Subject: Drone for washing facades

Hello,

Our crews wash office fronts from ropes and lifts. We want to do the plain upper storeys with a six-rotor drone that carries a spray lance and trails a hose from the pump on our truck. With our partner firms we expect to take 150 a year.

The pump gives 15 litres a minute at 310 bar. Our DN6 hose ends in the usual 11.8 mm quick plug, and the drone must lift 30 kg of filled hose. Our nozzles have a G1/8 male thread, and at times a 1 kg foam bottle hangs there too. The nozzle must stand at least 450 mm ahead of the blade tips. Before take-off we set the spray by hand, anywhere from 75° down to 75° up. If the front of the drone brushes the wall lightly, no blade may touch it. The pilot needs a picture of the wall and a warning of obstacles ahead and behind.

We need at least 7 minutes in the air with the full hose, then a battery change without tools. Everything gets wet, so IP65. It must survive a landing at three times its own weight.

The drone travels in a van bay 1,400 mm long, 1,000 mm wide and 850 mm high. The lance and other loose parts can lie beside it. Two people lift it out, so it may weigh 45 kg at most with its battery.

We are aiming at a works cost of 12,000 euros. The maker we have in mind is a sheet-metal and machining firm. They do no fibre laminating, and any mould must be paid off by three years' sales.

Could you send us a proposal?

Kind regards,
Operations, facade services

# The design

**1. Lift comes first**
- At the brief's limit the drone weighs 45 kg and the hose 30 kg. Each rotor carries 75 × 9.81 / 6 = 123 N.
- A jet of 0.25 kg/s at 249 m/s pushes back with 62 N. Aimed up from the tip, with the bottle, it pitches the drone by about 138 N m. The front rotor then needs about 180 N.
- I take 914 mm propellers, estimated at 265 N and 10.7 N m at 3,970 rpm. Direct-drive motors give 5 N m lasting and 12 N m peak. Hover at 123 N asks about 5 N m, so the lasting rating has no spare at the mass limit. The steep jet asks about 7 N m of the front motor, so it can only be held for a time. The spray is set before take-off, so all six motors and speed controllers must give over 180 / 265 × 10.7 = 7.3 N m lasting; their mass and the current in boards, leads and battery plug have to be worked out.
- Two 6001 bearings carry each shaft.

**2. One arm points forward, over the lance**
- Rotors stand at (0, ±970) and (±860, ±510) mm, which leaves at least 61 mm between neighbouring tips.
- Two arms forward would shorten the lance by about 125 mm, but nothing would lie above it to hang it from. Jet and bottle would bend it at its clamp with 107 N m. On the 136 mm³ of a 12 × 2 mm tube that is 787 MPa, past the 760 MPa yield of half-hard 301.
- With a hanger on the front arm at y 900, jet and bottle ask about 540 MPa.

**3. The jet turns at the tip, not the lance**
- The lance lies 350 mm above the ground and reaches 1,796 mm. Tilted as a whole it would touch the ground at 11°, and upward it would meet the guard and front arm.
- So a bought knuckle turns the nozzle 90° each way, and the lance itself stays level. An M8 bolt through both cheeks is estimated to hold 170 N m, where the lance in its hanger asks about 37.
- Out of its hanger the lance would yield at its clamp under a square jet, at about 107 N m. So the hanger ends in a closed PA12 ring in line with the clamp, and the lance is fitted by pushing it through from ahead. The ring's sides bear the 260 N there at about 5 MPa.
- A saddle bonded on the lance, square above and round below, enters the ring only with the knuckle upright.
- Straps and ring turn on single M4 screws, held by friction alone. A firm push could still swing the ring aside and let the lance in under it, so the crew must see the lance in its ring before every flight.

**4. Side arms fold flat, end arms fold down**
- An end arm folded up would stand 1,135 mm high in an 850 mm bay. Folded sideways it would reach 565 mm from the centre line, where the bay has 500.
- Folded down it fits, because the legs hold the arms 570 mm up. It clears the floor by about 5 mm.
- Side arms swing 102° back and 100° forward, and lie parallel to the body.

**5. A screwed sleeve locks each arm**
- The worst arm loads its hinge with 265 N × 613 mm = 162 N m. A latch would leave play, so a sleeve screws over the joint onto a 20° cone.
- At the bottom of its flutes the sleeve alone sees about 38 MPa.
- The hinge turns on two short 10 mm pins with 17 mm between them, so the leads pass through the axis. Folding is by hand.
- Arm tubes are 40 × 1 mm 7075. At the hinge socket 134 N m gives 115 MPa.

**6. Two decks at each end hold the arms**
- Two 40 × 50 mm box rails, 650 mm long, join the two ends of the body. Square arm stubs lie between 1.5 mm decks, 51.5 mm apart at mid-thickness.
- A side arm's 190 N m becomes 3.7 kN in each deck. Two 6 mm spring pins take it at about 205 MPa bearing.
- Carbon laminate would be lighter, but this maker cannot lay it and the cost aim leaves no room to buy it in. Decks, arm tubes, stringers and most of the guard are 7075; whether the mass limit allows it stays open until the drone is weighed with its stronger motors.

**7. The hose pulls on the landing gear, not on the lance**
- The hose couples into a milled manifold resting on a tray, so its 295 N presses the flange down. Tray, cross tubes, stringers, braces and legs carry it to the rails. The worse stringer sees about 100 MPa.
- The manifold also holds a gauge and a relief valve set at 340 bar. The lance's quick coupler and the nozzle's knuckle are rated at 350.
- A stainless swivel feeds the lance. A slit clamp grips the tube ahead of its weld, so plug and coupler bear only the water.
- Legs are 25 × 1.5 mm 6061 tube. A landing at three times the 45 kg limit puts about 331 N on each; at the toe, 331 × 169 / 614 = 91 MPa, where 6061-T6 yields at about 240.

**8. Battery and leads**
- A bought 14-cell, 30 Ah pack drops into a cradle 165 mm behind the centre, against lance and guard ahead. One thumb screw and one plug release it. Coned pegs off the middle stop it seating the wrong way round.
- Six drives at their rating draw 198 A, and 588 A for seconds. The plug takes 300 A, and 600 A for 10 s.
- 50 mm² leads feed the rear board. Power runs forward in the right rail, signals in the left.
- The supply hose hangs from the tray, and a short hose joins manifold and swivel.

**9. Water, walls and eyes**
- Printed walls and sealant close the board bays, and covers sit on foam.
- Two guard arcs of 565 mm radius, one above the other, stand 104 mm or more outside the front blade tips.
- One radar faces forward and one aft. A camera with lamps hangs under the front deck.

**Making, at 150 a year**
- Rails, stubs and arm tubes: sawn and drilled in jigs.
- Decks, brackets, cradle, and the guard but for its posts and spacers: laser-cut, bent where needed. No tools to buy.
- Hinges, motor bases and bells, manifold and swivel: turned or milled.
- Legs, skids and braces: bent on a mandrel. Each hand of leg serves two corners.
- Blades (900 of each hand a year) and tube clamps (3,600 halves): moulded, the clamps in glass-filled nylon and the blades in the stiffer plastic they still need.
- Covers: vacuum-formed, since two injection tools nearly 500 mm wide would have only 450 sets to pay for them. Every wall has 3° of draft.
- Spray hood and pan: moulded in ASA.

**Assembly**
1. Bolt rails, bulkheads and cradle; bond nut plates; add lower decks, leg sockets and boards.
2. Fit legs, skids, braces and tube frame.
3. Build each arm on the bench, lay it on its deck and plug it in.
4. Set the bay walls, close the upper decks, then drive and seal the pins.
5. Fit avionics, radars and camera.
6. Fit lance stand, manifold, hood and lance; pressure-test.
7. Fit covers, propellers, guard and battery.

For service, the front cover and a hatch open onto the front board. A pod comes off its clamp by four screws, but stays on its arm lead.

**Check against the brief**
- 30 kg hose: not shown yet. With the jet near level it's 123 N against 265 N at peak, but only about 124 N lasting, by estimate; thrust to be tested with the stronger motors.
- 7 minutes: 1,554 Wh × 0.8 / 8.4 kW = 8.9 minutes at 68 kg with the hose, and 8.9 × (68 / 75)^1.5 = 7.7 at the 75 kg limit; to be tested. A steep jet's 62 N cuts the latter to 8.9 × (68 / 81.3)^1.5 = 6.8, and at 42 kg it leaves 8.9 × (68 / 78.3)^1.5 = 7.2. So the drone must stay under 42 kg with its stronger motors, which isn't shown yet.
- 310 bar, 15 l/min: to be pressure-tested.
- Hose plug and nozzle thread: met, by a coupler for the 11.8 mm plug and a G1/8 female socket.
- Nozzle ahead of blades: met, 529 mm with the nozzle straight and 493 mm with it turned square.
- Spray 75° each way: the nozzle turns 90°, with the lance in its hanger. With a full hose a steep jet takes an end motor past its lasting torque, so how long it can be held is to be tested. For a whole flight it's not met with these motors.
- Foam bottle: the lance tube bears it by calculation, in the hanger only, and it can't be fitted without it unless the ring is forced aside; to be tested.
- Brush with the wall: to be tested. The slender guard bears a graze, not a crash, and spans only 74°.
- Picture and warnings: camera and radars are fitted, but the camera aims no more than 15° up; to be tested in flight.
- Battery change without tools: met.
- IP65: to be tested.
- Landing: the leg tubes stand it by calculation on four feet; the whole is to be drop-tested.
- Van bay: met, about 1,230 × 820 × 730 mm, with lance and guard off. The lance is 1,742 mm long, so its place beside the drone must be longer than the bay. The lance's clamp needs a hex key, and the 5 mm under the end arms asks for a flat floor.
- 45 kg: the budget is 34.5 kg, but the pieces and wire as drawn are estimated at about 40 kg, and the stronger motors will add to that; to be weighed.
- 12,000 euros: not costed. Aluminium for laminate, laser-cut sheet, formed covers and shared parts serve it. The hood and pan moulds are the hardest to pay off. Whether three years' 450 drones pay for all the moulds can't be said before these are quoted.
- Blades: moist nylon may twist unstably near 4,300 rpm, close above the 3,970 used. This needs a spin test first. The blades need a stiffer plastic that takes up little water, such as polyarylamide with 50% glass; flutter and root load have to be worked out again.

**Not to fly yet: motors and blades**
- The model that follows still lacks these two changes, and each holds up its release.

design.py (build123d, millimetres) builds the pieces and their assembly, and ends with product, the parts list, where each made piece names the folder of its shop programs. Its other words: bodies: what moves as one, the first standing still; joins: how the copies of a body hold; joints: a tree, each at 0 in the pose drawn; stops: copies that meet at the end of a range; order: each copy with the way it comes from, and how far; show: about six seconds of the product at work; carries: the load of its use; yearly: how many are made in a year; spec: the ratings, loads, sizes and flows of such a product; drives: what moves each axis; tools: tool points with their payload; balances: it walks, flies, swims or balances; harnesses: wires and cables with their ends, holds and runs, cut to length. Part 1 of 4:

FILE: design.py
"""Six-rotor facade cleaning drone with folding arms and a hose-fed lance. x to the right, y along the lance, z up."""

import functools
from collections import defaultdict, namedtuple
from math import copysign, cos, hypot, pi, radians, sin, sqrt, tan

from build123d import *


UP, DOWN, RIGHT, LEFT, FORE, AFT = (0, 0, 1), (0, 0, -1), (1, 0, 0), (-1, 0, 0), (0, 1, 0), (0, -1, 0)
BOTH = (1, -1)
Hole = namedtuple("Hole", "at along d depth thread", defaults=[0])  # thread: the tapped length


def polar(radius, angle):
    return radius * cos(radians(angle)), radius * sin(radians(angle))


def with_neighbours(items):
    """Each item between the one before and the one after it; at an end it stands for the missing one."""
    return zip(items[:1] + items[:-1], items, items[1:] + items[-1:])


# Standard sizes
G14, STUD_LENGTH, PORT_DEPTH, PORT_THREAD = 13.16, 12, 18, 14.2  # ISO 228 G1/4
G18, SMALL_STUD, SMALL_PORT_DEPTH, SMALL_PORT_THREAD = 9.73, 8, 12, 9.5  # ISO 228 G1/8
PITCH = {2.5: 0.45, 3: 0.5, 4: 0.7, 5: 0.8, 6: 1, 8: 1.25, 10: 1.5, G14: 1.337, G18: 0.907}
TAP_DRILL = {2.5: 2.05, 3: 2.5, 4: 3.3, 5: 4.2, 6: 5, 8: 6.8, G14: 11.8, G18: 8.8}
CLEAR = {2.5: 2.9, 3: 3.4, 4: 4.5, 5: 5.5, 6: 6.6, 8: 8.2, 10: 10.2}
CLINCH_HOLE, CLINCH_BODY = {4: 5.4, 5: 6.4}, {4: 7.9, 5: 8.7}
WASHER_T = 2  # ISO 7089 M10 and ISO 7093 M8
WAVE_T = 0.5  # DIN 137 M4 wave washer, drawn flat
DISC_SPRING, DISC_SPRING_GAP = (12.2, 25, 0.7), 1.2  # DIN 2093 C25, 1.6 high when free; 480 N as fitted
BEARING_BORE, BEARING_D, BEARING_W, BEARING_LIP = 12, 28, 8, 24  # 6001
QUICK_D, QUICK_LENGTH, QUICK_GROOVE = 11.8, 18, (-9, -5, 9.6)  # 1/4 inch pressure washer quick plug

# Centre frame; heights count from the plane of the arms
ARM_Z = 570
RAIL_X, RAIL_W, RAIL_H, RAIL_WALL, RAIL_END = 140, 40, 50, 1.5, 325
FRAME_TOP, BAY_HALF = RAIL_H / 2, RAIL_X - RAIL_W / 2
DECK_T, DECK_Y = 1.5, 226
DECK_TOP = FRAME_TOP + DECK_T
THICK_SHEET, THIN_SHEET = 2, 1.5
BULKHEAD_Y, CROSS_MEMBER_Y = DECK_Y + THICK_SHEET, -103
BULKHEAD_FLANGE, BULKHEAD_BOLT, BULKHEAD_BOLT_Z = 20, 12, 13
CRUSH_TUBE = (7, 1)
PORTS_X, PORT_D, PORT_Z = (-84, -67, -50, -33, 0, 19), 12, 5
NUT_PLATE, NUT_PLATE_T, NUT_PITCH = (36, 50), 6, (26, 38)
LEG_Y, UPPER_NUT_Y = 238, 297
HATCH_Y, HAND_HOLE = 318, (160, 72)  # over the board and its plugs
RAIL_GROMMET_Y, RAIL_GROMMET_Z, POLE_PITCH = 262, 6, 26
POLES = {"VBAT": RAIL_GROMMET_Y - POLE_PITCH / 2, "GND": RAIL_GROMMET_Y + POLE_PITCH / 2}  # y of each pole's terminals and grommets
RAIL_GROMMETS = {1: list(POLES.values()), -1: [RAIL_GROMMET_Y]}  # power runs in the right rail, signals in the left
SENSOR_CABLE_D = 2.8
GROMMETS = {"Small grommet": (12, SENSOR_CABLE_D), "Grommet": (20, 15)}  # hole, bore
SHEAR_PIN_D, SHEAR_PIN_WALL, SHEAR_PIN_SLIT, SHEAR_PIN_LENGTH = 6, 0.75, 0.6, 55  # ISO 13337; two take an arm's 3.7 kN into each deck at 205 MPa
SHEAR_PIN_SEAL = 10  # depth of the sealant in a pin's outer end
RAIL_PINS_Y = (UPPER_NUT_Y - 8, UPPER_NUT_Y + 8)
BAY_WALL_T, BAY_WALL_H, BAY_WALL_CORNER = 2, RAIL_H - 0.2, (136, 416)
POST_X, POST_INSET, POST_SIDE = 98, 12, 12
COVER_SCREW_Y, COVER_SCREW_Z = 262, -6

# Battery and cradle
BATTERY_W, BATTERY_L, BATTERY_LOW, BATTERY_TOP = 180, 115, -220, 85
CRADLE_SPAN = DECK_Y + CROSS_MEMBER_Y - THICK_SHEET
BATTERY_Y = CRADLE_SPAN / 2 - DECK_Y
CRADLE_X, CRADLE_TOP, CRADLE_FLANGE, CRADLE_BOLT, CRADLE_BOLTS_Z = 91, 9, 19, 12, (1, -17)
PAD_T, FLOOR_BOLT_Y, PEG_D = 2, 40, 16
PEGS = [(70, 20), (-70, 20)]  # off the middle, so that a pack turned round stands 10 high
CRADLE_FLOOR = BATTERY_LOW - PAD_T
ROLLER_X, ROLLER_Z, ROLLER_D, AXLE_D = 97.5, 18, 14, 8
ROLLER_WALL, LATCH_Z = 2.8, 15

# Covers: half the rim, and the radii that bow the rear one's tail
COVER_WALL, COVER_RIM, COVER_DRAFT, COVER_CORNER, COVER_BLEND = 2, -30, 3, 14, {"front": 6, "rear": 12}
COVER_SIDE, COVER_END, ROOF_EDGE = 166, 440, 260
COVER_PLAN = {"front": [(58, 238), (80, DECK_Y), (COVER_SIDE, DECK_Y), (COVER_SIDE, 278), (246, 338), (180, 398), (112, COVER_END)],
              "rear": [(70, 238), (92, DECK_Y), (COVER_SIDE, DECK_Y), (COVER_SIDE, 275), (235, 353), (172, 412), (98, COVER_END)]}
COVER_BOWS = {"front": [], "rear": [100, 290]}
# The front roof's sections: y, crown, crease x, crease z, z over the rail, z at the edge
FRONT_ROOF = [(215, 104, 124, 90, 62, 30), (290, 99, 114, 88, 59, 32), (350, 86, 102, 78, 55, 32), (400, 67, 90, 62, 45, 28), (450, 38, 80, 36, 30, 22)]
ARCH_X = (0, 60, 110, 155, 200, 245)
REAR_ROOF = {215: (107, 102, 87, 68, 50, 28), 275: (103, 99, 86, 69, 53, 35), 330: (98, 94, 83, 68, 53, 36), 375: (90, 87, 77, 62, 44, 22),
             410: (78, 75, 64, 45, 20, -8), 432: (62, 58, 43, 20, -8, -36), 446: (42, 37, 20, -5, -32, -58)}
PANEL_HALF, PANEL_TOP, PANEL_PROUD = 72, 34, 3  # a sunk panel would not leave the tool, so the front cover's is raised and the rear cover is plain
GATE_PLAY, GATE_SCREW_ROOM = 0.8, 2.6
SEAL_T, SEAL_W, SEAL_INSET = 8, 7, 3.4  # the cover's wall squeezes the foam by a quarter
SILL_Z = DECK_TOP + 1.4

# Arms: rotor centre, heading, kind of stub and tube, roll of the hinge, fold, spin seen from above
Arm = namedtuple("Arm", "name rotor heading kind roll fold spin")
SIDE_ROTOR, END_ROTOR, FRONT_SWEEP, REAR_SWEEP = (860, 510), 970, 12, 10
ARM_LENGTH = {"Front": 537, "Rear": 613, "End": 488}
STUB_LENGTH = {"Front": 180, "Rear": 115, "End": 77}
ARMS = [Arm("front", (0, END_ROTOR), 90, "End", -90, 90, 1),
        Arm("front left", (-SIDE_ROTOR[0], SIDE_ROTOR[1]), 180 - FRONT_SWEEP, "Front", 0, 90 + FRONT_SWEEP, -1),
        Arm("rear left", (-SIDE_ROTOR[0], -SIDE_ROTOR[1]), 180 + REAR_SWEEP, "Rear", 180, 90 + REAR_SWEEP, 1),
        Arm("rear", (0, -END_ROTOR), -90, "End", -90, 90, -1),
        Arm("rear right", (SIDE_ROTOR[0], -SIDE_ROTOR[1]), -REAR_SWEEP, "Rear", 0, 90 + REAR_SWEEP, 1),
        Arm("front right", SIDE_ROTOR, FRONT_SWEEP, "Front", 180, 90 + FRONT_SWEEP, -1)]

# Hinge: x along the arm from the pin, z along the pin, folding toward +y
STUB_SIDE, STUB_WALL, STUB_MOUTH, STUB_BOLT_Y, STUB_BOLTS = RAIL_H, 2, -25, 17, (9, 43)
SPIGOT_SIDE, SPIGOT_END, SPIGOT_BORE, FORK_BORE = 45.7, -53, 38, 28
FORK_SCREW_OFFSET, SIDE_SCREW_X, TOP_SCREW_X = 17, -44, -32
COLLAR_FACE, SEAT_D, NOSE_END, NOSE_D, NOSE_HOLLOW = -23, 49, 30.5, 46, 11
SEAT_CONE, SLEEVE_PLAY = 20, 0.2  # the sleeve tightens on a cone, which takes up its play
LOCK_D, LOCK_PITCH, LOCK_THREAD, LOCK_RELIEF_D = 46, 2, (36.5, 88), 42  # hard anodised and greased
LOCK_PLAY = 0.2  # the sleeve's thread is cut so much over size, and the two coats take half of it
SLOT_HALF, SLOT_END, SLOT_FLOOR, SLOT_CORNER, NOSE_ROUND, SPIGOT_HOLLOW = 14.75, -22, -10.1, 6.5, 28, 26
PIN_D, PIN_LENGTH, PIN_START, PIN_PRESS = 10, 14, 8.5, 0.03
THRUST_T = 1  # the tongue's cheeks spring against two washers, which brake the fold with about 4 N m
CHEEK_HALF, CHEEK_IN, CHEEK_OUT = 10, 8, 14.05
FLANGE_BACK, SOCKET_D, SOCKET_END, TUBE_START, ARM_BOLT_X = 33, 42.4, 106, 38.5, 97
SLEEVE_D, SLEEVE_START, SLEEVE_END, SLEEVE_TRAVEL = 53, -10, 48, 45
FLUTES, FLUTE_R, FLUTE_DEPTH, FLUTE_START = 12, 9, 1, 0
TUBE_D, TUBE_WALL, TUBE_PAST = 40, 1, 12
BOLT_SLEEVE, BOLT_SLEEVE_LENGTH = (6, 0.4), 39.9  # keeps the arm's lead off the cross screw's thread
BUNG_D, BUNG_T, BUNG_BORE, BUNG_X = 37.9, 8, 9, 150
AERIAL_X = -92

# Pod: x along the arm from the rotor's axis, z from the tube's axis
CLAMP_X, CLAMP_R, CLAMP_TOP, CLAMP_FLANGE = (-40, 52), 22, 23, 19.5
RIB_Y, LUG_Y, LUG_LOW, SLIT, PINCH_Z, PINCH_X, LOCATOR_X = 24.5, 8, -36, 2, -29, (-30, 0), (-15, 47)
POD_X, POD_HALF, POD_FLOOR, POD_TOP, POD_ROOF = (-92, 52), 33, CLAMP_TOP + THIN_SHEET, 47, 3
POD_SCREW_Y, POD_SCREWS_X, POD_FLOOR_SCREW_X = 29, (-30, 42), -82
BAY_END, BAY_ROOF, BAY_TOP, FIN_H = -58, 56, 62, 4
LEAD_HOLE_X, LEAD_HOLE_D, PHASE_X, PHASE_HOLE_D = 26, 24, 33, 16
MOTOR_PCD, MOTOR_PILOT, MOTOR_FOOT = 40, 32, 45.5
PILOT_FLOOR = MOTOR_FOOT - 0.3  # so that the motor seats on its flange alone
STATOR_D, STATOR_BORE, STATOR_Z, STATOR_TEETH, MAGNETS = 96, 36, (62, 82), 36, 42
UPPER_BEARING = STATOR_Z[1] - BEARING_W
BELL_D, YOKE_BORE, YOKE_Z, BELL_EDGE, BELL_TOP = 104, 101, (53, 88), 98, 102
SHAFT_HEAD_D, SHAFT_HEAD_T = 16, 2
SHAFT_END = MOTOR_FOOT + 0.3  # short, so that the retainer clamps the inner rings and their spacer to the bell
ESC_X, ESC_HALF, ESC_Z, ESC_EAR_T, ESC_SCREWS = (-81, -20), 22, (28, POD_TOP - POD_ROOF), 2, [(-63, 26), (-63, -26)]
ESC_PORT_Z, BULLET_D, BULLET_PITCH, PHASE_Y, ARM_LEAD_Y, LAMP_LEAD_Y = 34, 5.5, 8, -10, 10, 19

# Propeller, 36 x 19 inch: 111 N at 2570 rpm and 4.5 N m in a hover at full load, 265 N at 3970 rpm and 10.7 N m
# Blade stations: radius, chord, thickness
PROP_R, PROP_PITCH, BLADE_PIVOT, BLADE_FOLD = 457, 483, 38, 90
HUB_T, ROOT_T, ROOT_R, FRICTION_T, STRAP_T = 7, 12, 18, 1, 3
HUB_POST = HUB_T + FRICTION_T + ROOT_T + DISC_SPRING_GAP
PIVOT_D = 12
ROOT_EYE, ROOT_RIM, ROOT_WEB = 5, 3.5, 4.4  # 4.2 kN at top speed on 230 mm2
ROOT_RIBS, ROOT_RIB_T = 10, 3  # flush with the faces, they seat the rim of the disc spring
GATE_FLAT = 0.8 - ROOT_R  # keeps the gate's scar off the hub
ZERO_LIFT = 0.07  # slope by which a cambered chord lies under the pitch line
HUB_SCREWS = [(sx * 10, sy * 13) for sx in BOTH for sy in BOTH]
BLADE_STATIONS = [(57, 38, 6.6), (66, 45, 6.6), (85, 55, 6.2), (110, 66, 5.8), (145, 73, 5.5), (200, 70, 5.3), (270, 60, 5), (340, 49, 4.3), (400, 38, 3.2), (440, 29, 2.2),
                  (PROP_R, 20, 1.6)]

# Landing gear; heights count from the floor
LEG_D, LEG_WALL, LEG_BEND, SPLAY = 25, 1.5, 50, 16.5
LEG_TOP, KNEE_Z, FOOT_Z, HUMP_Z = ARM_Z - DECK_TOP, 435, 20, 112
TOE_Y, FOOT_Y, HEEL_Y, HUMP_Y = 424, 255, 185, 108
LEG_SOCKET_H, LEG_SOCKET_FLANGE, LEG_SOCKET_SIDE, LEG_BOLT = 38, 4, 31, 24
FOOT_BORE, FOOT_LENGTH, JOINER_LENGTH, JOINER_SCREW = 24.4, 54, 60, 15
BRACE_D, BRACE_WALL, CROSS_TUBE_WALL, BRACE_Z, BRACE_END_Z = 18, 1.5, 3, 222, 243
STRINGER_X, CROSS_TUBES_Y = 85, (-56, 190)
TEE_WALL, TEE_RUN, TEE_REACH, TEE_BOSS, TEE_GAP, TEE_PLAY = 3, 46, 24, 5, 0.4, 0.5
TEE_PEG, TEE_PEG_D, TEE_PILOT, TEE_PILOT_BOSS = 14, 4, 3.4, 10


def splayed(z):
    """x of the landing gear's plane at a height under the knees."""
    return RAIL_X + (KNEE_Z - z) * tan(radians(SPLAY))


BRACE_Y = LEG_Y + (TOE_Y - LEG_Y) * (KNEE_Z - BRACE_END_Z) / (KNEE_Z - FOOT_Z)
STRINGER_LENGTH, CROSS_TUBE_LENGTH = (2 * (v - TEE_PLAY) - BRACE_D for v in (BRACE_Y, STRINGER_X))

# Spray unit and lance
TRAY_HALF, TRAY_Y, TRAY_T, TRAY_TAIL_R = 41, (-102, 197), 3, 30
TRAY_TOP = BRACE_Z + BRACE_D / 2 + TRAY_T
PIVOT_Y, LANCE_Z, NOZZLE_TILT = 160, 350, 90
HEAD_W, HEAD_H, HEAD_NOSE = 26, 24, 30
CARRIER_W, CARRIER_H, CARRIER_NOSE, CARRIER_WINDOW, TILT_LOCK = 36, 36, 148, (-24, 86), 32
GRIP_W, GRIP_SLIT, GRIP_SCREWS_Y, GRIP_SCREW_Z = 26, 6, (114, 138), 12
STAND_X, STAND_Y, STAND_BOLT_Y, STAND_FOOT, STAND_BOLT = CARRIER_W / 2 + 0.1, (-22, 197), -12, 22, 14
SPINDLE_D, SPINDLE_NECK, SPINDLE_HEAD, SEAL_X, WATER_BORE, SMALL_BORE = 16, 18, 20, 8.5, 6, 5
SWIVEL_RING = (12.5, 2)  # squeezed 15%
SPINDLE_FACE = STAND_X + THICK_SHEET + SPINDLE_HEAD
COUPLER_LENGTH, PLUG_COLLAR, TIP_LENGTH, TIP_D, NOZZLE_LENGTH, LANCE_SPIGOT = 42, 16, 24, 14, 14, 8
LANCE_D, LANCE_WALL, LANCE_LENGTH = 12, 2, 1650
LANCE_Y = PIVOT_Y + HEAD_NOSE + COUPLER_LENGTH + PLUG_COLLAR - LANCE_SPIGOT
TIP_Y = LANCE_Y + LANCE_LENGTH - LANCE_SPIGOT
KNUCKLE_BACK, KNUCKLE_R, KNUCKLE_W, KNUCKLE_PIN, KNUCKLE_REACH, YOKE_W = 14, 7, 8, 7, 22, 14
KNUCKLE_Y = TIP_Y + TIP_LENGTH + KNUCKLE_BACK
NOZZLE_Y = KNUCKLE_Y + KNUCKLE_REACH
HANGER_Y, HANGER_T, HANGER_PINCH, HANGER_R, HANGER_EARS = 900, 8, -26, 22.5, 40
HANGER_STRAP_W, HANGER_STRAP_FLAT = 14, 18
SADDLE_W, SADDLE_LENGTH = 16, 16
RING_W, RING_EYE, RING_PLAY = 20, 14, 0.2
HOSE_D, HOSE_AT, FERRULE = 12, (16, -78), 30
ANCHOR_H, ANCHOR_TOP, ANCHOR_D, ANCHOR_BRANCH, ANCHOR_WEB, ANCHOR_END = 4, 35, 22, -32, (16, 25), -55  # the manifold between the fittings
ELBOW_OUT, ELBOW_TAIL, ELBOW_DROOP, ELBOW_HEADING = 11, 48, 12, 50

# The spray unit's housing. Sections: y, half the width, height above its seam, depth below it
HOUSING_SEAM, HOUSING_GAP, HOUSING_WALL, HOUSING_DRAFT, HOUSING_FULLNESS = TRAY_TOP - TRAY_T / 2, 0.4, 2.2, 3, 0.75
HOUSING_ROWS = [(-45, 16, 20, 13), (-40, 30, 38, 22), (-28, 44, 58, 32), (-8, 51, 73, 38), (18, 51, 82, 38), (44, 47, 93, 31), (68, 44, 116, 25),
                (92, 44, 145, 26), (118, 47, 165, 33), (146, 50, 173, 40), (174, 50, 168, 43), (198, 48, 148, 42), (213, 42, 118, 35), (222, 30, 80, 24)]
HOUSING_EARS_Y, HOUSING_EAR_X, HOUSING_EAR_W, HOUSING_EAR_T, PAN_DRAINS_Y = (20, 150), 58, 14, 3, (5, 192)
HOOD_WINDOW, HOOD_SLOT_Y = [(16, -30), (16, 18), (-46, 18), (-46, -18), (-14, -30)], 186

# Propeller guard, about the front rotor
GUARD_R, GUARD_T, GUARD_SPAN, GUARD_POSTS, GUARD_POST_D, GUARD_POST_H = 565, 3, 37, (-28.5, 0, 28.5), 4, 172
ARC_W, ARC_T, ARC_EYE = 4, 2, 7
GUARD_MOUNT_Z, GUARD_MOUNT_T, STAY_W, STAY_T, STAY_BOLTS = -43.5, 6, 8, 5, (104, 124)
GUARD_SPACER, GUARD_SCREWS = (8, 1.5), [(67, -19), (67, 19)]
GUARD_PIN_X, GUARD_PIN_D, GUARD_PIN_LENGTH = -31, 5, 10  # in the fork of the plate's tongue, so that the guard can't slew
GUARD_PLATE_Z = GUARD_MOUNT_Z - GUARD_T

# Electrics, placed as on the front deck
BOARD_Y, BOARD_Z, BOARD_T = 275, -9, 2
BOARD_OUTLINE = [(-74, -37), (74, -37), (74, 14), (43, 45), (-43, 45), (-74, 14)]
BOARD_SCREWS = [(-34, -31), (34, -31), (-26, 38), (26, 38)]
TERMINAL_X, TERMINAL_SIDE, TERMINAL_H, TERMINAL_WASHER_T = 62, 16, 8, 1.5
TERMINAL_PINS, TERMINAL_PIN_HOLE = [(3 * column, 3 * row) for column in range(-2, 3) for row in range(-2, 3) if hypot(column, row) > 1], 1.6
Lug = namedtuple("Lug", "width t reach d length")  # palm, from its hole to the barrel, and the barrel with its heat shrink
BATTERY_LUG, TRUNK_LUG = Lug(18, 4, 24, GROMMETS["Grommet"][1], 36), Lug(14, 3, 14, 11, 18)
BOARD_SOCKETS = {0: (0, 45, 90), 1: (58, 29, 45), -1: (-58, 29, 135)}  # mouth and heading, by the side of the arm
CLIP_EYE, CLIP_BORE, CLIP_T = (36, 19), 24, 1.6
RADAR_GROMMET, CAMERA_GROMMET, DATA_GROMMET = (100, 302), (-66, 385), (-100, 302)
SIGNAL_GROMMET, SUPPLY_GROMMET, TRUNK_GROMMET, RADIO_GROMMET = (0, 262), (80, 262), (-80, 262), (-78, 392)
CONTROLLER_AT, CONTROLLER, DAMPER_T = (0, HATCH_Y), (56, 48, 16), 3
POWER_MODULE_AT, POWER_MODULE = (88, HATCH_Y), (36, 48, 14)
RECEIVER_AT, RECEIVER = (-88, HATCH_Y), (44, 48, 14)
ANTENNA_AT = (0, 392)  # one on each deck: the line between them gives the heading
Socket = namedtuple("Socket", "plug out offset")
SOCKET_Z = 7
SOCKET_MOUTHS = {"JST XH 2": (7.6, 6), "JST PH 2": (6.1, 4.8), **{f"JST GH {pins}": (1.25 * pins + 3.25, 4.3) for pins in (4, 6, 8)}}
SOCKETS = {"Flight controller": {"front": Socket("JST GH 8", AFT, 10), "rear": Socket("JST GH 8", AFT, -12), "power": Socket("JST GH 6", RIGHT, 0),
                                 "radio": Socket("JST GH 4", LEFT, 0), "antenna": Socket("JST GH 4", FORE, 0)},
           "Power module": {"in": Socket("JST XH 2", AFT, 0), "out": Socket("JST GH 6", LEFT, 0), "radio": Socket("JST PH 2", LEFT, -15)},
           "Receiver": {"link": Socket("JST GH 4", RIGHT, 0), "supply": Socket("JST PH 2", RIGHT, 15), "camera": Socket("JST GH 4", FORE, -12),
                        "right": Socket("SMA", FORE, 1), "left": Socket("SMA", FORE, 13)}}

# Sensors
RADAR_X, RADAR_BOLT, RADAR_REACH, RADAR_SHIFT, RADAR_SCREW, RADAR_Z = 42, 13, 52, 16, 18, 26
CAMERA_Y, CAMERA_DROP, CAMERA_W, CAMERA_LOCK, CAMERA_RANGE = 406, 48, 76, 11, (-90, 15)


# Features that many pieces share

def block(x0, x1, y0, y1, z0, z1, corner=0, mode=Mode.ADD):
    with BuildSketch(Plane.XY.offset(z0)) as plan:
        with Locations(((x0 + x1) / 2, (y0 + y1) / 2)):
            RectangleRounded(x1 - x0, y1 - y0, corner) if corner else Rectangle(x1 - x0, y1 - y0)
    extrude(plan.sketch, z1 - z0, mode=mode)


def outline(points, mode=Mode.ADD):
    """A polygon of a sketch, whichever way round its corners run."""
    area = sum(a[0] * b[1] - a[1] * b[0] for a, b in zip(points, points[1:] + points[:1]))
    return Polygon(*(points if area > 0 else points[::-1]), align=None, mode=mode)


def turned(profile, axis=Axis.Z, mode=Mode.ADD):
    """Revolves a profile of (diameter, place along the axis)."""
    with BuildSketch(Plane.XZ if axis == Axis.Z else Plane.XY) as section:
        outline([(at, d / 2) if axis == Axis.X else (d / 2, at) for d, at in profile])
    revolve(section.sketch, axis, mode=mode)


def groove(start, end, d, axis=Axis.Z):
    turned([(d, start), (2 * d, start), (2 * d, end), (d, end)], axis, Mode.SUBTRACT)


def rod(at, along, d, length, mode=Mode.ADD):
    add(Solid.make_cylinder(d / 2, length, Plane(at, z_dir=along)), mode=mode)


def drill(holes):
    holes = list(holes)
    pilots = [hole._replace(d=TAP_DRILL[hole.d], thread=0) for hole in holes if 0 < hole.thread < hole.depth]
    add([Solid.make_cylinder(hole.d / 2, hole.thread or hole.depth, Plane(hole.at, z_dir=hole.along)) for hole in holes + pilots], mode=Mode.SUBTRACT)


def pierce(spots, d):
    with Locations(*spots):
        Circle(d / 2, mode=Mode.SUBTRACT)


def flange(at, outward, length, height, t):
    """Bends an edge of a sheet up, with an inner radius of t; at: the middle of the flange's outer face."""
    with BuildSketch(Plane((*at, 0), x_dir=outward, z_dir=Vector(outward).cross(Vector(UP)))) as section:
        with Locations((-2 * t, 2 * t)):
            Circle(2 * t)
            Circle(t, mode=Mode.SUBTRACT)
            Rectangle(2 * t, 2 * t, align=(Align.MIN, Align.MAX), mode=Mode.INTERSECT)
        with Locations((0, 2 * t)):
            Rectangle(t, height - 2 * t, align=(Align.MAX, Align.MIN))
    extrude(section.sketch, length / 2, both=True)


def straight_tube(d, wall, start, end, holes=()):
    with BuildPart() as tube:
        turned([(d - 2 * wall, start), (d, start), (d, end), (d - 2 * wall, end)], Axis.X)
        drill(holes)
    return tube.part


def bent_tube(points, d, wall, holes):
    with BuildPart() as tube:
        with BuildLine() as path:
            FilletPolyline(*points, radius=LEG_BEND)
        with BuildSketch(Plane(points[0], z_dir=Vector(points[1]) - Vector(points[0]))):
            Circle(d / 2)
            Circle(d / 2 - wall, mode=Mode.SUBTRACT)
        sweep(path=path.wire())
        drill(holes)
    return tube.part


# Centre frame

NUT_SPOTS = [(sx * NUT_PITCH[0] / 2, sy * NUT_PITCH[1] / 2) for sx in BOTH for sy in BOTH]
RAIL_BOLTS_Y = (BULKHEAD_Y - BULKHEAD_BOLT, BULKHEAD_BOLT - BULKHEAD_Y, CROSS_MEMBER_Y - BULKHEAD_BOLT)


def rail_holes(side):
    out = side * RAIL_W / 2
    holes = [Hole((out, y, s * BULKHEAD_BOLT_Z), (-side, 0, 0), CLEAR[4], RAIL_W) for y in RAIL_BOLTS_Y for s in BOTH]
    holes += [Hole((-out, y, s * BULKHEAD_BOLT_Z), (side, 0, 0), CRUSH_TUBE[0] + 0.3, 3) for y in RAIL_BOLTS_Y for s in BOTH]
    for end in BOTH:
        holes += [Hole((x, end * UPPER_NUT_Y + y, FRAME_TOP), DOWN, CLEAR[4], 3) for x, y in NUT_SPOTS]
        holes += [Hole((x, end * LEG_Y + y, -FRAME_TOP), UP, CLEAR[4], 3) for x, y in NUT_SPOTS]
        holes += [Hole((0, end * y, FRAME_TOP), DOWN, SHEAR_PIN_D, RAIL_H) for y in RAIL_PINS_Y]
        holes += [Hole((-out, end * y, RAIL_GROMMET_Z), (side, 0, 0), GROMMETS["Grommet"][0], 3) for y in RAIL_GROMMETS[side]]
        holes += [Hole((out, end * COVER_SCREW_Y, COVER_SCREW_Z), (-side, 0, 0), 6, 3)]
    return holes


def rail(side):
    with BuildPart() as box:
        with BuildSketch(Plane.XZ):
            RectangleRounded(RAIL_W, RAIL_H, 2)
            RectangleRounded(RAIL_W - 2 * RAIL_WALL, RAIL_H - 2 * RAIL_WALL, 0.5, mode=Mode.SUBTRACT)
        extrude(amount=RAIL_END, both=True)
        drill(rail_holes(side))
    return box.part


def make_right_rail():
    return rail(1)


def make_left_rail():
    return rail(-1)


def make_crush_tube():
    return straight_tube(*CRUSH_TUBE, 0, RAIL_W - RAIL_WALL)


NUT_PLATE_HOLES = [Hole((x, y, NUT_PLATE_T), DOWN, 4, NUT_PLATE_T, NUT_PLATE_T) for x, y in NUT_SPOTS]


def make_nut_plate():
    with BuildPart() as plate:
        with BuildSketch():
            RectangleRounded(*NUT_PLATE, 3)
            Circle(12, mode=Mode.SUBTRACT)
        extrude(amount=NUT_PLATE_T)
        drill(NUT_PLATE_HOLES)
    return plate.part


def cross_piece(holes, slots=()):
    """A web between the rails with a flange at each end."""
    with BuildPart() as web:
        with BuildSketch():
            Rectangle(2 * BAY_HALF - 4 * THICK_SHEET, RAIL_H)
            for spots, d in holes:
                pierce(spots, d)
            for x, z, length, width in slots:
                with Locations((x, z)):
                    SlotOverall(length, width, mode=Mode.SUBTRACT)
        extrude(amount=THICK_SHEET)
        for s in BOTH:
            flange((s * BAY_HALF, 0), (s, 0, 0), RAIL_H, BULKHEAD_FLANGE, THICK_SHEET)
        drill(Hole((-BAY_HALF, s * BULKHEAD_BOLT_Z, BULKHEAD_BOLT), RIGHT, CLEAR[4], 2 * BAY_HALF) for s in BOTH)
    return web.part


CRADLE_SPOTS = [(s * (CRADLE_X + CRADLE_BOLT), z) for s in BOTH for z in CRADLE_BOLTS_Z]
ROLLER_SPOTS = [(s * ROLLER_X, ROLLER_Z) for s in BOTH]


def make_front_bulkhead():
    return cross_piece([([(x, PORT_Z) for x in PORTS_X], PORT_D)])


def make_rear_bulkhead():
    return cross_piece([(CRADLE_SPOTS + ROLLER_SPOTS, CLEAR[4])])


def make_cross_member():
    return cross_piece([(CRADLE_SPOTS + ROLLER_SPOTS, CLEAR[4]), ([(0, LATCH_Z)], CLINCH_HOLE[5])], [(-58, 0, 48, 16), (0, -3, 26, 10), (58, 0, 48, 16)])


def make_cradle_side():
    low, half = CRADLE_FLOOR - CRADLE_FLANGE, CRADLE_SPAN / 2 - 2 * THIN_SHEET
    post = half - 10
    with BuildPart() as side:
        with BuildSketch() as web:
            outline([(-half, low), (half, low), (half, CRADLE_TOP), (-half, CRADLE_TOP)])
            outline([(-post, -92), (post, -92), (post, -10), (-post, -10)], Mode.SUBTRACT)
            outline([(-post, -212), (post - 8, -212), (-post, -113)], Mode.SUBTRACT)
            outline([(post, -104), (8 - post, -104), (post, -203)], Mode.SUBTRACT)
            fillet([v for v in web.vertices() if abs(v.X) < half - 1], 4)
            pierce([(s * FLOOR_BOLT_Y, CRADLE_FLOOR - CRADLE_BOLT) for s in BOTH], CLEAR[4])
        extrude(amount=THIN_SHEET)
        for s in BOTH:
            flange((s * CRADLE_SPAN / 2, (low + CRADLE_TOP) / 2), (s, 0, 0), CRADLE_TOP - low, CRADLE_FLANGE, THIN_SHEET)
        drill(Hole((-CRADLE_SPAN / 2, z, CRADLE_BOLT), RIGHT, CLEAR[4], CRADLE_SPAN) for z in CRADLE_BOLTS_Z)
    return side.part


def floor_plan(width, length):
    with BuildSketch() as plan:
        Rectangle(width, length)
        RectangleRounded(100, 70, 10, mode=Mode.SUBTRACT)
        pierce(PEGS, PEG_D + 1)
    return plan.sketch


def make_cradle_floor():
    length = BATTERY_L - 3
    with BuildPart() as floor:
        extrude(floor_plan(2 * CRADLE_X - 4 * THIN_SHEET, length), THIN_SHEET)
        for s in BOTH:
            flange((s * CRADLE_X, 0), (s, 0, 0), length, CRADLE_FLANGE, THIN_SHEET)
        drill(Hole((-CRADLE_X, s * FLOOR_BOLT_Y, CRADLE_BOLT), RIGHT, CLEAR[4], 2 * CRADLE_X) for s in BOTH)
    return floor.part


def make_battery_pad():
    with BuildPart() as pad:
        extrude(floor_plan(BATTERY_W - 6, BATTERY_L - 5), PAD_T)
    return pad.part


AXLE_HOLES = [Hole((0, 0, s * CRADLE_SPAN / 2), (0, 0, -s), 4, 13, 10) for s in BOTH]


def make_roller_axle():
    with BuildPart() as axle:
        Cylinder(AXLE_D / 2, CRADLE_SPAN)
        drill(AXLE_HOLES)
    return axle.part


def make_guide_roller():
    return straight_tube(ROLLER_D, ROLLER_WALL, 0.4 - CRADLE_SPAN / 2, CRADLE_SPAN / 2 - 0.4)


POST_HOLES = [*(Hole((0, 0, s * FRAME_TOP), (0, 0, -s), 4, 13, 10) for s in BOTH), Hole((0, POST_SIDE / 2, COVER_SCREW_Z), AFT, 4, POST_SIDE, POST_SIDE)]


def make_deck_post():
    with BuildPart() as post:
        Box(POST_SIDE, POST_SIDE, RAIL_H)
        drill(POST_HOLES)
    return post.part


# Decks and covers are drawn as at the front; those at the rear are turned half round
ENDS = {"front": Pos(0, 0, ARM_Z), "rear": Pos(0, 0, ARM_Z) * Rot(0, 0, 180)}
DECK_GROMMETS = {("front", "lower"): [("Small grommet", RADAR_GROMMET), ("Small grommet", CAMERA_GROMMET)],
                 ("rear", "lower"): [("Small grommet", RADAR_GROMMET), ("Small grommet", DATA_GROMMET), *(("Grommet", (-TERMINAL_X - BATTERY_LUG.reach, y)) for y in POLES.values())],
                 ("front", "upper"): [("Grommet", at) for at in (SIGNAL_GROMMET, SUPPLY_GROMMET, TRUNK_GROMMET, RADIO_GROMMET)],
                 ("rear", "upper"): []}


def pod_place(arm):
    return Pos(*arm.rotor, ARM_Z) * Rot(0, 0, arm.heading)


def stub_place(arm):
    return pod_place(arm) * Pos(-ARM_LENGTH[arm.kind], 0, 0)


def stub_bolts(kind):
    return [(STUB_MOUTH - STUB_LENGTH[kind] + x, s * STUB_BOLT_Y) for x in STUB_BOLTS for s in BOTH]


def stub_pins(kind):
    return [(STUB_MOUTH - STUB_LENGTH[kind] + sum(STUB_BOLTS) / 2, s * STUB_BOLT_Y) for s in BOTH]


def on_deck(end, spots):
    """Where spots(kind) of its three stubs lie on a deck."""
    return [tuple((ENDS[end].inverse() * stub_place(arm) * Pos(*at)).position)[:2] for arm in ARMS if arm.name.startswith(end) for at in spots(arm.kind)]


def deck_pin_holes(end):
    return [Hole((x, y, DECK_T), DOWN, SHEAR_PIN_D, DECK_T) for x, y in on_deck(end, stub_pins) + [(s * RAIL_X, y) for s in BOTH for y in RAIL_PINS_Y]]


def inset(half, by):
    """The whole of a symmetric outline, moved inward."""
    corners = [Vector(p) for p in half] + [Vector(-x, y) for x, y in reversed(half)]
    moved = []
    for a, b, c in zip(corners[-1:] + corners, corners, corners[1:] + corners[:1]):
        m, n = (Vector(UP).cross(edge.normalized()) for edge in (b - a, c - b))
        moved.append(tuple(b + (m + n) * (by / (1 + m.dot(n))))[:2])
    return moved


def lean(z):
    """How far a cover's wall stands inside its rim at a height."""
    return (z - COVER_RIM) * tan(radians(COVER_DRAFT))


def bow(plan, end, by):
    """Rounds the tail of a sketch that follows a cover's rim, so far inside it."""
    corners, last = inset(COVER_PLAN[end], by), len(COVER_PLAN[end]) - 1
    for k, radius in enumerate(reversed(COVER_BOWS[end])):
        fillet([plan.vertices().sort_by_distance((*corner, 0))[0] for corner in (corners[last - k], corners[last + 1 + k])], radius - by)


def sharp(plan, end):
    """The corners of such a sketch that are not bowed."""
    return [v for v in plan.vertices() if not COVER_BOWS[end] or v.Y < COVER_PLAN[end][4][1] + 10]


def cover_posts(end):
    """Where a cover is screwed to its two posts, z outward: in the nose at the front, in the flanks at the rear."""
    if end == "front":
        return [Plane((s * POST_X, COVER_END, COVER_SCREW_Z), z_dir=FORE) for s in BOTH]
    a, b = (Vector(*corner, COVER_SCREW_Z) for corner in COVER_PLAN[end][3:5])
    at, out = (a + 2 * b) / 3, (b - a).cross(Vector(UP))
    return [Plane((s * at.X, at.Y, at.Z), z_dir=(s * out.X, out.Y, 0)) for s in BOTH]


def post_spots(end):
    return [tuple(seat.offset(-POST_INSET).origin)[:2] for seat in cover_posts(end)]


def deck(end, level):
    edge = RAIL_X + RAIL_W / 2
    margin = COVER_SIDE - edge
    with BuildPart() as plate:
        with BuildSketch() as plan:
            outline(inset([(COVER_SIDE, DECK_Y - margin), *COVER_PLAN[end][3:]], margin))
            fillet([v for v in sharp(plan, end) if v.Y > DECK_Y + 1], 12)
            bow(plan, end, margin)
            if level == "lower":
                with Locations(*((s * RAIL_X, LEG_Y) for s in BOTH)):
                    RectangleRounded(RAIL_W, NUT_PLATE[1], 4)
                pierce([(x, BOARD_Y + y) for x, y in BOARD_SCREWS], CLEAR[3])
            nut_y = LEG_Y if level == "lower" else UPPER_NUT_Y
            pierce([(s * RAIL_X + x, nut_y + y) for s in BOTH for x, y in NUT_SPOTS], CLEAR[4])
            pierce(post_spots(end), CLEAR[4])
            pierce(on_deck(end, stub_bolts), CLEAR[4])
            for grommet, at in DECK_GROMMETS[end, level]:
                pierce([at], GROMMETS[grommet][0])
            if level == "upper":
                with Locations((0, HATCH_Y)):
                    RectangleRounded(*HAND_HOLE, 12, mode=Mode.SUBTRACT)
        extrude(amount=DECK_T)
        drill(deck_pin_holes(end))
    return plate.part


def make_front_lower_deck():
    return deck("front", "lower")


def make_front_upper_deck():
    return deck("front", "upper")


def make_rear_lower_deck():
    return deck("rear", "lower")


def make_rear_upper_deck():
    return deck("rear", "upper")


HATCH_SCREWS, OUTER_DECK_SCREWS = ([(s * (RAIL_X + x), UPPER_NUT_Y + y) for s in BOTH for x, y in NUT_SPOTS if side * x < 0] for side in BOTH)


def make_deck_hatch():  # carries the avionics
    with BuildPart() as hatch:
        with BuildSketch() as plan:
            outline(inset([(100, 277), (112, 270), (135, 270), (135, 325), (115, 360)], 0))
            fillet(plan.vertices(), 5)
            pierce(HATCH_SCREWS, CLEAR[4])
        extrude(amount=DECK_T)
    return hatch.part


def stub_flank(end, side, x):
    """A point on the flank of a deck's right stub: side 1 looks to the nose, -1 to the rail."""
    sweep = radians(FRONT_SWEEP if end == "front" else REAR_SWEEP)
    return x, SIDE_ROTOR[1] + (x - SIDE_ROTOR[0]) * tan(sweep) + side * STUB_SIDE / 2 / cos(sweep)


def bay_wall(plan):
    """Shuts the board's bay where no rail or stub does."""
    with BuildPart() as wall:
        with BuildSketch():
            outline(plan)
        extrude(amount=BAY_WALL_H)
    return wall.part


def nose_wall(end):
    (x, y), t = BAY_WALL_CORNER, BAY_WALL_T
    return bay_wall([(STUB_SIDE / 2, y), (x, y), stub_flank(end, 1, x), stub_flank(end, 1, x - t), (x - t, y - t), (STUB_SIDE / 2, y - t)])


def flank_wall(end):
    x, t = RAIL_X + RAIL_W / 2, 2 * BAY_WALL_T
    return bay_wall([(x, RAIL_END), stub_flank(end, -1, x), stub_flank(end, -1, x - t), (x - t, RAIL_END)])


def make_front_nose_wall():
    return nose_wall("front")


def make_rear_nose_wall():
    return nose_wall("rear")


def make_front_flank_wall():
    return flank_wall("front")


def make_rear_flank_wall():
    return flank_wall("rear")


def faceted_roof(wall, low):
    with BuildPart(mode=Mode.PRIVATE) as roof:
        for y, crown, crease_x, crease_z, shoulder, edge in FRONT_ROOF:
            fall = (crease_z - shoulder) / (COVER_SIDE - crease_x)
            sink, side_sink = (wall * hypot(1, (y - DECK_Y) / 400, slope) for slope in (0, fall))
            flank = crease_z + sink - side_sink
            half = [*((k * crease_x, crown - (crown - crease_z) * k * k) for k in (0.4, 0.75, 0.92)), (crease_x + 8, flank - 8 * fall), (crease_x + 22, flank - 23 * fall),
                    (COVER_SIDE + 10, shoulder + sink - side_sink - 6 * fall), (ROOF_EDGE, edge)]
            with BuildSketch(Plane.XZ.offset(-y)):
                with BuildLine():
                    Spline(*((-x, z - sink) for x, z in reversed(half)), (0, crown - sink), *((x, z - sink) for x, z in half))
                    Polyline((ROOF_EDGE, edge - sink), (ROOF_EDGE, low), (-ROOF_EDGE, low), (-ROOF_EDGE, edge - sink))
                make_face()
        loft()
    return roof.part


def arched_roof(wall, low):
    arches = [[Vector(x, y, z) for x, z in sorted({(s * x, z) for s in BOTH for x, z in zip(ARCH_X, heights)})] for y, heights in REAR_ROOF.items()]
    with BuildPart(mode=Mode.PRIVATE) as roof:
        for before, arch, after in with_neighbours(arches):
            normals = [(right - left).cross(b - a).normalized() for (left, _, right), a, b in zip(with_neighbours(arch), before, after)]
            points = [(p.X, p.Z - wall / normal.Z) for p, normal in zip(arch, normals)]
            with BuildSketch(Plane.XZ.offset(-arch[0].Y)):
                with BuildLine():
                    Spline(*points)
                    Polyline(points[-1], (ARCH_X[-1], low), (-ARCH_X[-1], low), points[0])
                make_face()
        loft()
    return roof.part


def nose_panel(wall):
    with BuildPart(mode=Mode.PRIVATE) as panel:
        for depth in (0, PANEL_PROUD + 0.6):
            with BuildSketch(Plane((0, COVER_END + PANEL_PROUD - wall - depth, COVER_RIM), x_dir=RIGHT, z_dir=(0, *polar(-1, COVER_DRAFT)))) as face:
                margin = 1.5 * (PANEL_PROUD - depth) + 0.3 * wall
                outline(inset([(PANEL_HALF + 3, -30), (PANEL_HALF - 1, PANEL_TOP - COVER_RIM)], margin))
                fillet(face.vertices().group_by(Axis.Y)[-1], 10 - margin)
        loft(ruled=True)
    return panel.part


@functools.cache
def cover_body(end, wall, low):
    """A cover's outside, or with a wall the room in it: drafted walls under a roof of three facets at the front, and under one arch at the rear."""
    roof = (faceted_roof if end == "front" else arched_roof)(wall, low - 50)
    with BuildPart() as body:
        for z in (low, 110):
            with BuildSketch(Plane.XY.offset(z)) as plan:
                corners = inset(COVER_PLAN[end], wall + lean(z))
                outline(corners)
                for k, corner in enumerate(corners):
                    if (nth := min(k, len(corners) - 1 - k)) < len(COVER_PLAN[end]) - len(COVER_BOWS[end]):
                        fillet(plan.vertices().sort_by_distance((*corner, 0))[0], COVER_CORNER + (wall if nth in (0, 3) else -wall))
                bow(plan, end, wall + lean(z))
        loft(ruled=True)
        add(roof, mode=Mode.INTERSECT)
        fillet(body.faces().filter_by(lambda f: f.normal_at().Z > 0.5).edges(), COVER_BLEND[end] - wall)
        if end == "front":
            add(nose_panel(wall))
        split(bisect_by=Plane.XY.offset(low))
    return body.part


def cover_notches(end):
    """Plan and height of what is trimmed from the rim: the sill over the deck, and a close gate for each stub, wider only where a fork's screws lie in it."""
    with BuildSketch() as sill:
        with Locations((0, DECK_Y)):
            Rectangle(2 * COVER_SIDE + 20, 16)
            Rectangle(2 * (RAIL_X + RAIL_W / 2 + 1), 44)
    with BuildSketch() as gates:
        for arm in ARMS:
            if arm.name.startswith(end):
                wider = (GATE_SCREW_ROOM - GATE_PLAY) * (arm.kind == "Rear")
                with Locations(ENDS[end].inverse() * stub_place(arm) * Pos(STUB_MOUTH - STUB_LENGTH[arm.kind] + 70, copysign(wider / 2, arm.rotor[0]))):
                    Rectangle(100, STUB_SIDE + 2 * GATE_PLAY + wider)
    return [(sill.sketch, SILL_Z), (gates.sketch, FRAME_TOP + GATE_SCREW_ROOM)]


def cover_holes(end):
    return [*(Hole((s * COVER_SIDE, COVER_SCREW_Y, COVER_SCREW_Z), (-s, 0, 0), 5, 6) for s in BOTH), *(Hole(tuple(seat.origin), tuple(-seat.z_dir), 5, 6) for seat in cover_posts(end))]


def cover(end):
    outside, room = cover_body(end, 0, COVER_RIM), cover_body(end, COVER_WALL, COVER_RIM - 10)
    with BuildPart() as shell:
        add(outside)
        add(room, mode=Mode.SUBTRACT)
        for plan, height in cover_notches(end):
            extrude(Pos(0, 0, height) * plan, -70, mode=Mode.SUBTRACT)
        drill(cover_holes(end))
    return shell.part


def make_front_cover():
    return cover("front")


def make_rear_cover():
    return cover("rear")


def cover_seal(end):
    with BuildPart() as seal:
        with BuildSketch() as ring:
            outline(inset(COVER_PLAN[end], SEAL_INSET))
            outline(inset(COVER_PLAN[end], SEAL_INSET + SEAL_W), Mode.SUBTRACT)
            fillet(sharp(ring, end), COVER_CORNER)
            for by in (SEAL_INSET, SEAL_INSET + SEAL_W):
                bow(ring, end, by)
            pierce([*OUTER_DECK_SCREWS, *post_spots(end), *on_deck(end, stub_bolts)], 8)
        extrude(amount=SEAL_T)
    return seal.part


def make_front_cover_seal():
    return cover_seal("front")


def make_rear_cover_seal():
    return cover_seal("rear")


# Arms

def fork_screws(face):
    """Where the fork's screws enter, and their way: four in the sides, then four in top and bottom."""
    return [*(((SIDE_SCREW_X, s * face, k * FORK_SCREW_OFFSET), (0, -s, 0)) for s in BOTH for k in BOTH),
            *(((TOP_SCREW_X, k * FORK_SCREW_OFFSET, s * face), (0, 0, -s)) for s in BOTH for k in BOTH)]


def stub_screws(kind):
    screws = fork_screws(STUB_SIDE / 2)
    return [[(x, z, y) for x, y, z in screw] for screw in screws] if kind == "End" else screws  # an end fork lies on its side


def stub_holes(kind):
    holes = [Hole((x, y, STUB_SIDE / 2), DOWN, CLEAR[4], STUB_SIDE) for x, y in stub_bolts(kind)]
    holes += [Hole((x, y, STUB_SIDE / 2), DOWN, CRUSH_TUBE[0] + 0.2, 3) for x, y in stub_bolts(kind)]
    holes += [Hole((x, y, STUB_SIDE / 2), DOWN, SHEAR_PIN_D, STUB_SIDE) for x, y in stub_pins(kind)]
    holes += [Hole(at, along, CLEAR[4], 3) for at, along in stub_screws(kind)]
    return holes + [Hole((AERIAL_X, 0, -STUB_SIDE / 2), UP, CLEAR[8], 3)] * (kind == "Front")


def stub(kind):
    with BuildPart() as box:
        with BuildSketch(Plane.YZ.offset(STUB_MOUTH)):
            RectangleRounded(STUB_SIDE, STUB_SIDE, 3)
            RectangleRounded(STUB_SIDE - 2 * STUB_WALL, STUB_SIDE - 2 * STUB_WALL, 1, mode=Mode.SUBTRACT)
        extrude(amount=-STUB_LENGTH[kind])
        drill(stub_holes(kind))
    return box.part


def make_front_stub():
    return stub("Front")


def make_rear_stub():
    return stub("Rear")


def make_end_stub():
    return stub("End")


def make_stub_crush_tube():
    return straight_tube(*CRUSH_TUBE, STUB_WALL - STUB_SIDE / 2, STUB_SIDE / 2 - 0.2)  # short, so that the deck is drawn onto the stub's top wall first


def on_seat(d):
    """The point of the sleeve's cone at a diameter."""
    return d, SLEEVE_START + (SEAT_D - d) / 2 / tan(radians(SEAT_CONE))


FORK_HOLES = [Hole(at, along, 4, 11, 9.1) for at, along in fork_screws(SPIGOT_SIDE / 2)]
FORK_NOSE = [(NOSE_D - 2, NOSE_END), (NOSE_D, NOSE_END - 1), on_seat(NOSE_D), on_seat(SEAT_D), (SEAT_D, COLLAR_FACE)]

def make_hinge_fork():
    with BuildPart() as fork:
        turned([(0, NOSE_END), *FORK_NOSE, (0, COLLAR_FACE)], Axis.X)
        with BuildSketch():  # the tongue's flange rolls round this side
            with Locations((NOSE_END - NOSE_ROUND, 0)):
                Rectangle(40, 26, align=Align.MIN)
                Circle(NOSE_ROUND, mode=Mode.SUBTRACT)
        extrude(amount=STUB_SIDE, both=True, mode=Mode.SUBTRACT)
        with BuildSketch(Plane.XZ.offset(-SLOT_FLOOR)):
            with Locations((SLOT_END + 40, 0)):
                RectangleRounded(80, 2 * SLOT_HALF, SLOT_CORNER)
        extrude(amount=-STUB_SIDE, mode=Mode.SUBTRACT)
        with BuildSketch(Plane.YZ.offset(STUB_MOUTH)):
            RectangleRounded(STUB_SIDE, STUB_SIDE, 3)
        extrude(amount=COLLAR_FACE - STUB_MOUTH)
        with BuildSketch(Plane.YZ.offset(SPIGOT_END)):
            RectangleRounded(SPIGOT_SIDE, SPIGOT_SIDE, 3.5)
        extrude(amount=STUB_MOUTH - SPIGOT_END)
        chamfer(fork.edges().group_by(Axis.X)[0], 0.6)
        rod((NOSE_HOLLOW, 0, 0), RIGHT, SPIGOT_BORE, NOSE_END, Mode.SUBTRACT)
        drill([Hole((SPIGOT_END, 0, 0), RIGHT, SPIGOT_BORE, SPIGOT_HOLLOW), Hole((SPIGOT_END, 0, 0), RIGHT, FORK_BORE, 100), Hole((0, 0, 25), DOWN, PIN_D - PIN_PRESS, 50), *FORK_HOLES])
    return fork.part


TONGUE_OUTSIDE = [(SOCKET_D - 0.6, SOCKET_END), (SOCKET_D, SOCKET_END - 0.3), (SOCKET_D, LOCK_THREAD[1] + 1.8), (LOCK_D, LOCK_THREAD[1]), (LOCK_D, NOSE_END)]
TONGUE_RELIEF = (FLANGE_BACK, LOCK_THREAD[0], LOCK_RELIEF_D)
TONGUE_BORE = [(TUBE_D + 0.7, SOCKET_END), (TUBE_D + 0.1, SOCKET_END - 0.5), (TUBE_D + 0.1, TUBE_START)]
TONGUE_HOLES = [Hole((ARM_BOLT_X, SOCKET_D / 2, 0), AFT, d, depth) for d, depth in ((CLEAR[5], SOCKET_D), (BOLT_SLEEVE[0] + 0.2, 5))]


def make_hinge_tongue():
    with BuildPart() as tongue:
        with BuildSketch(Plane.XY.offset(CHEEK_IN), Plane.XY.offset(-CHEEK_OUT)):
            Circle(CHEEK_HALF)
            Rectangle(NOSE_END, 2 * CHEEK_HALF, align=(Align.MIN, Align.CENTER))
        extrude(amount=CHEEK_OUT - CHEEK_IN)
        turned([*TONGUE_OUTSIDE, (0, NOSE_END), (0, TUBE_START), *TONGUE_BORE[::-1]], Axis.X)
        groove(*TONGUE_RELIEF, Axis.X)
        with BuildSketch(Plane.YZ.offset(NOSE_END)):
            SlotOverall(30, 2 * CHEEK_IN)
        extrude(amount=TUBE_START - NOSE_END, mode=Mode.SUBTRACT)
        drill([Hole((0, 0, CHEEK_OUT), DOWN, PIN_D + 0.05, 2 * CHEEK_OUT), *TONGUE_HOLES])
    return tongue.part


SLEEVE_THREAD = (LOCK_THREAD[0], SLEEVE_END)
SLEEVE_OUTSIDE = [(SLEEVE_D - 1, SLEEVE_START), (SLEEVE_D, SLEEVE_START + 0.5), (SLEEVE_D, FLANGE_BACK), (49.5, SLEEVE_END - 0.5), (48.5, SLEEVE_END)]
SLEEVE_BORE = [on_seat(SEAT_D), on_seat(NOSE_D + SLEEVE_PLAY), (NOSE_D + SLEEVE_PLAY, SLEEVE_THREAD[0])]


def make_lock_sleeve():
    with BuildPart() as sleeve:
        turned([*SLEEVE_OUTSIDE, *((LOCK_D, at) for at in SLEEVE_THREAD[::-1]), *SLEEVE_BORE[::-1]], Axis.X)
        with BuildSketch(Plane.YZ.offset(FLUTE_START)):
            with PolarLocations(SLEEVE_D / 2 + FLUTE_R - FLUTE_DEPTH, FLUTES):
                Circle(FLUTE_R)
        extrude(amount=SLEEVE_END - FLUTE_START, mode=Mode.SUBTRACT)
    return sleeve.part


def arm_tube_holes(kind):
    x = ARM_LENGTH[kind] + LOCATOR_X[0]
    locator = ((x, 0, TUBE_D / 2), DOWN) if kind == "End" else ((x, TUBE_D / 2, 0), AFT)
    return [*TONGUE_HOLES, Hole(*locator, 3.2, TUBE_D)]


def arm_tube(kind):
    return straight_tube(TUBE_D, TUBE_WALL, TUBE_START, ARM_LENGTH[kind] + TUBE_PAST, arm_tube_holes(kind))


def make_bolt_sleeve():
    return straight_tube(*BOLT_SLEEVE, 0, BOLT_SLEEVE_LENGTH)


def make_cable_bung():
    with BuildPart() as bung:
        with BuildSketch():
            Circle(BUNG_D / 2)
            Circle(BUNG_BORE / 2, mode=Mode.SUBTRACT)
        extrude(amount=BUNG_T)
    return bung.part


def make_front_arm_tube():
    return arm_tube("Front")


def make_rear_arm_tube():
    return arm_tube("Rear")


def make_end_arm_tube():
    return arm_tube("End")


# Pods

POD_SCREWS = [(x, s * POD_SCREW_Y) for x in POD_SCREWS_X for s in BOTH]
POD_FLOOR_SCREWS = [(POD_FLOOR_SCREW_X, s * POD_SCREW_Y) for s in BOTH]
MOTOR_SCREWS = [polar(MOTOR_PCD / 2, 45 + 90 * k) for k in range(4)]
POD_CLAMP_HOLES = [Hole((LEAD_HOLE_X, 0, CLAMP_TOP), DOWN, LEAD_HOLE_D, 10),
                   *(Hole((x, y, CLAMP_TOP), DOWN, CLEAR[4], 5) for x, y in POD_SCREWS),
                   *(Hole((x, LUG_Y, PINCH_Z), AFT, CLEAR[4], LUG_Y - SLIT / 2) for x in PINCH_X),
                   *(Hole((x, -LUG_Y, PINCH_Z), FORE, 4, LUG_Y, LUG_Y) for x in PINCH_X),
                   *(Hole((x, s * RIB_Y, 0), (0, -s, 0), 3, 6, 6) for x in LOCATOR_X for s in BOTH)]


def pod_clamp_section():
    with BuildSketch() as section:
        Circle(CLAMP_R)
        outline(inset([(14, 14), (19, CLAMP_FLANGE), (POD_HALF, CLAMP_FLANGE), (POD_HALF, CLAMP_TOP)], 0))
        RectangleRounded(2 * RIB_Y, 8, 1)
        with Locations((0, LUG_LOW / 2)):
            RectangleRounded(2 * LUG_Y, -LUG_LOW, 2)
        Circle(TUBE_D / 2, mode=Mode.SUBTRACT)
    return section.sketch


def make_pod_clamp():
    with BuildPart() as clamp:
        extrude(Plane.YZ.offset(CLAMP_X[0]) * pod_clamp_section(), CLAMP_X[1] - CLAMP_X[0])
        block(*CLAMP_X, -SLIT / 2, SLIT / 2, LUG_LOW, 0, mode=Mode.SUBTRACT)
        drill(POD_CLAMP_HOLES)
    return clamp.part


def make_pod_floor():
    with BuildPart() as floor:
        block(*POD_X, -POD_HALF, POD_HALF, 0, THIN_SHEET, 8)
        drill([Hole((LEAD_HOLE_X, 0, 0), UP, LEAD_HOLE_D, 2), *(Hole((x, y, 0), UP, CLEAR[4], 2) for x, y in POD_SCREWS + POD_FLOOR_SCREWS)])
    return floor.part


POD_HOUSING_HOLES = [*(Hole((x, y, POD_FLOOR), UP, 4, 15, 12) for x, y in POD_SCREWS + POD_FLOOR_SCREWS),
                     *(Hole((x, y, ESC_Z[1]), UP, 3, 10, 8) for x, y in ESC_SCREWS),
                     *(Hole((x, y, POD_TOP), DOWN, CLEAR[4], POD_ROOF) for x, y in MOTOR_SCREWS),
                     Hole((PHASE_X, 0, POD_TOP), DOWN, PHASE_HOLE_D, POD_ROOF)]


def make_pod_housing():
    half = [(50, 14), (33, 31), (-20, 31), (-27, 24), (-33, 24), (-40, 31), (-73, 31), (-90, 14)]
    with BuildPart() as housing:
        block(*POD_X, -POD_HALF, POD_HALF, POD_FLOOR, BAY_TOP, 8)
        block(BAY_END, POD_X[1], -POD_HALF, POD_HALF, POD_TOP, BAY_TOP, mode=Mode.SUBTRACT)
        with BuildSketch(Plane.XY.offset(BAY_TOP)):  # cooling fins
            with Locations((BAY_END, 0)), GridLocations(0, 8, 1, 7):
                Rectangle(80, 5)
        extrude(amount=-FIN_H, mode=Mode.SUBTRACT)
        with BuildSketch(Plane.XY.offset(POD_FLOOR)) as room:
            outline(half + [(x, -y) for x, y in reversed(half)])
            fillet(room.vertices(), 6.5)
        extrude(amount=POD_TOP - POD_ROOF - POD_FLOOR, mode=Mode.SUBTRACT)
        block(-86, BAY_END - 3, -18, 18, POD_FLOOR, BAY_ROOF, 6.5, Mode.SUBTRACT)
        drill([Hole((0, 0, POD_TOP), DOWN, MOTOR_PILOT, POD_TOP - PILOT_FLOOR), Hole((0, 0, POD_TOP), DOWN, BEARING_LIP, POD_ROOF), *POD_HOUSING_HOLES])
    return housing.part


BASE_TOP, BASE_FLANGE = STATOR_Z[1] + 2, POD_TOP + 2.5
BASE_FOOT = [(MOTOR_PILOT - 0.7, MOTOR_FOOT), (MOTOR_PILOT - 0.1, MOTOR_FOOT + 0.3), (MOTOR_PILOT - 0.1, POD_TOP), (STATOR_D, POD_TOP)]
BASE_STEM = [(STATOR_BORE - 1.05, BASE_TOP), (STATOR_BORE - 0.05, BASE_TOP - 0.5), (STATOR_BORE - 0.05, STATOR_Z[0]), (42, STATOR_Z[0]), (42, 59), (48, 59), (48, BASE_FLANGE), (STATOR_D, BASE_FLANGE)]
BEARING_SEAT, JOURNAL_D = BEARING_D + 0.02, BEARING_BORE - 0.01  # H7, bonded, and g5, clamped: no ring is pressed
BASE_BORE = [(BEARING_D + 0.8, MOTOR_FOOT), (BEARING_SEAT, MOTOR_FOOT + 0.4), (BEARING_SEAT, STATOR_Z[1]), (BEARING_LIP, STATOR_Z[1]), (BEARING_LIP, BASE_TOP)]
BASE_HOLES = [*(Hole((x, y, POD_TOP), UP, 4, 10.2, 8.2) for x, y in MOTOR_SCREWS), *(Hole((*polar(PHASE_X, 45 * k), POD_TOP), UP, PHASE_HOLE_D, 3) for k in range(8))]
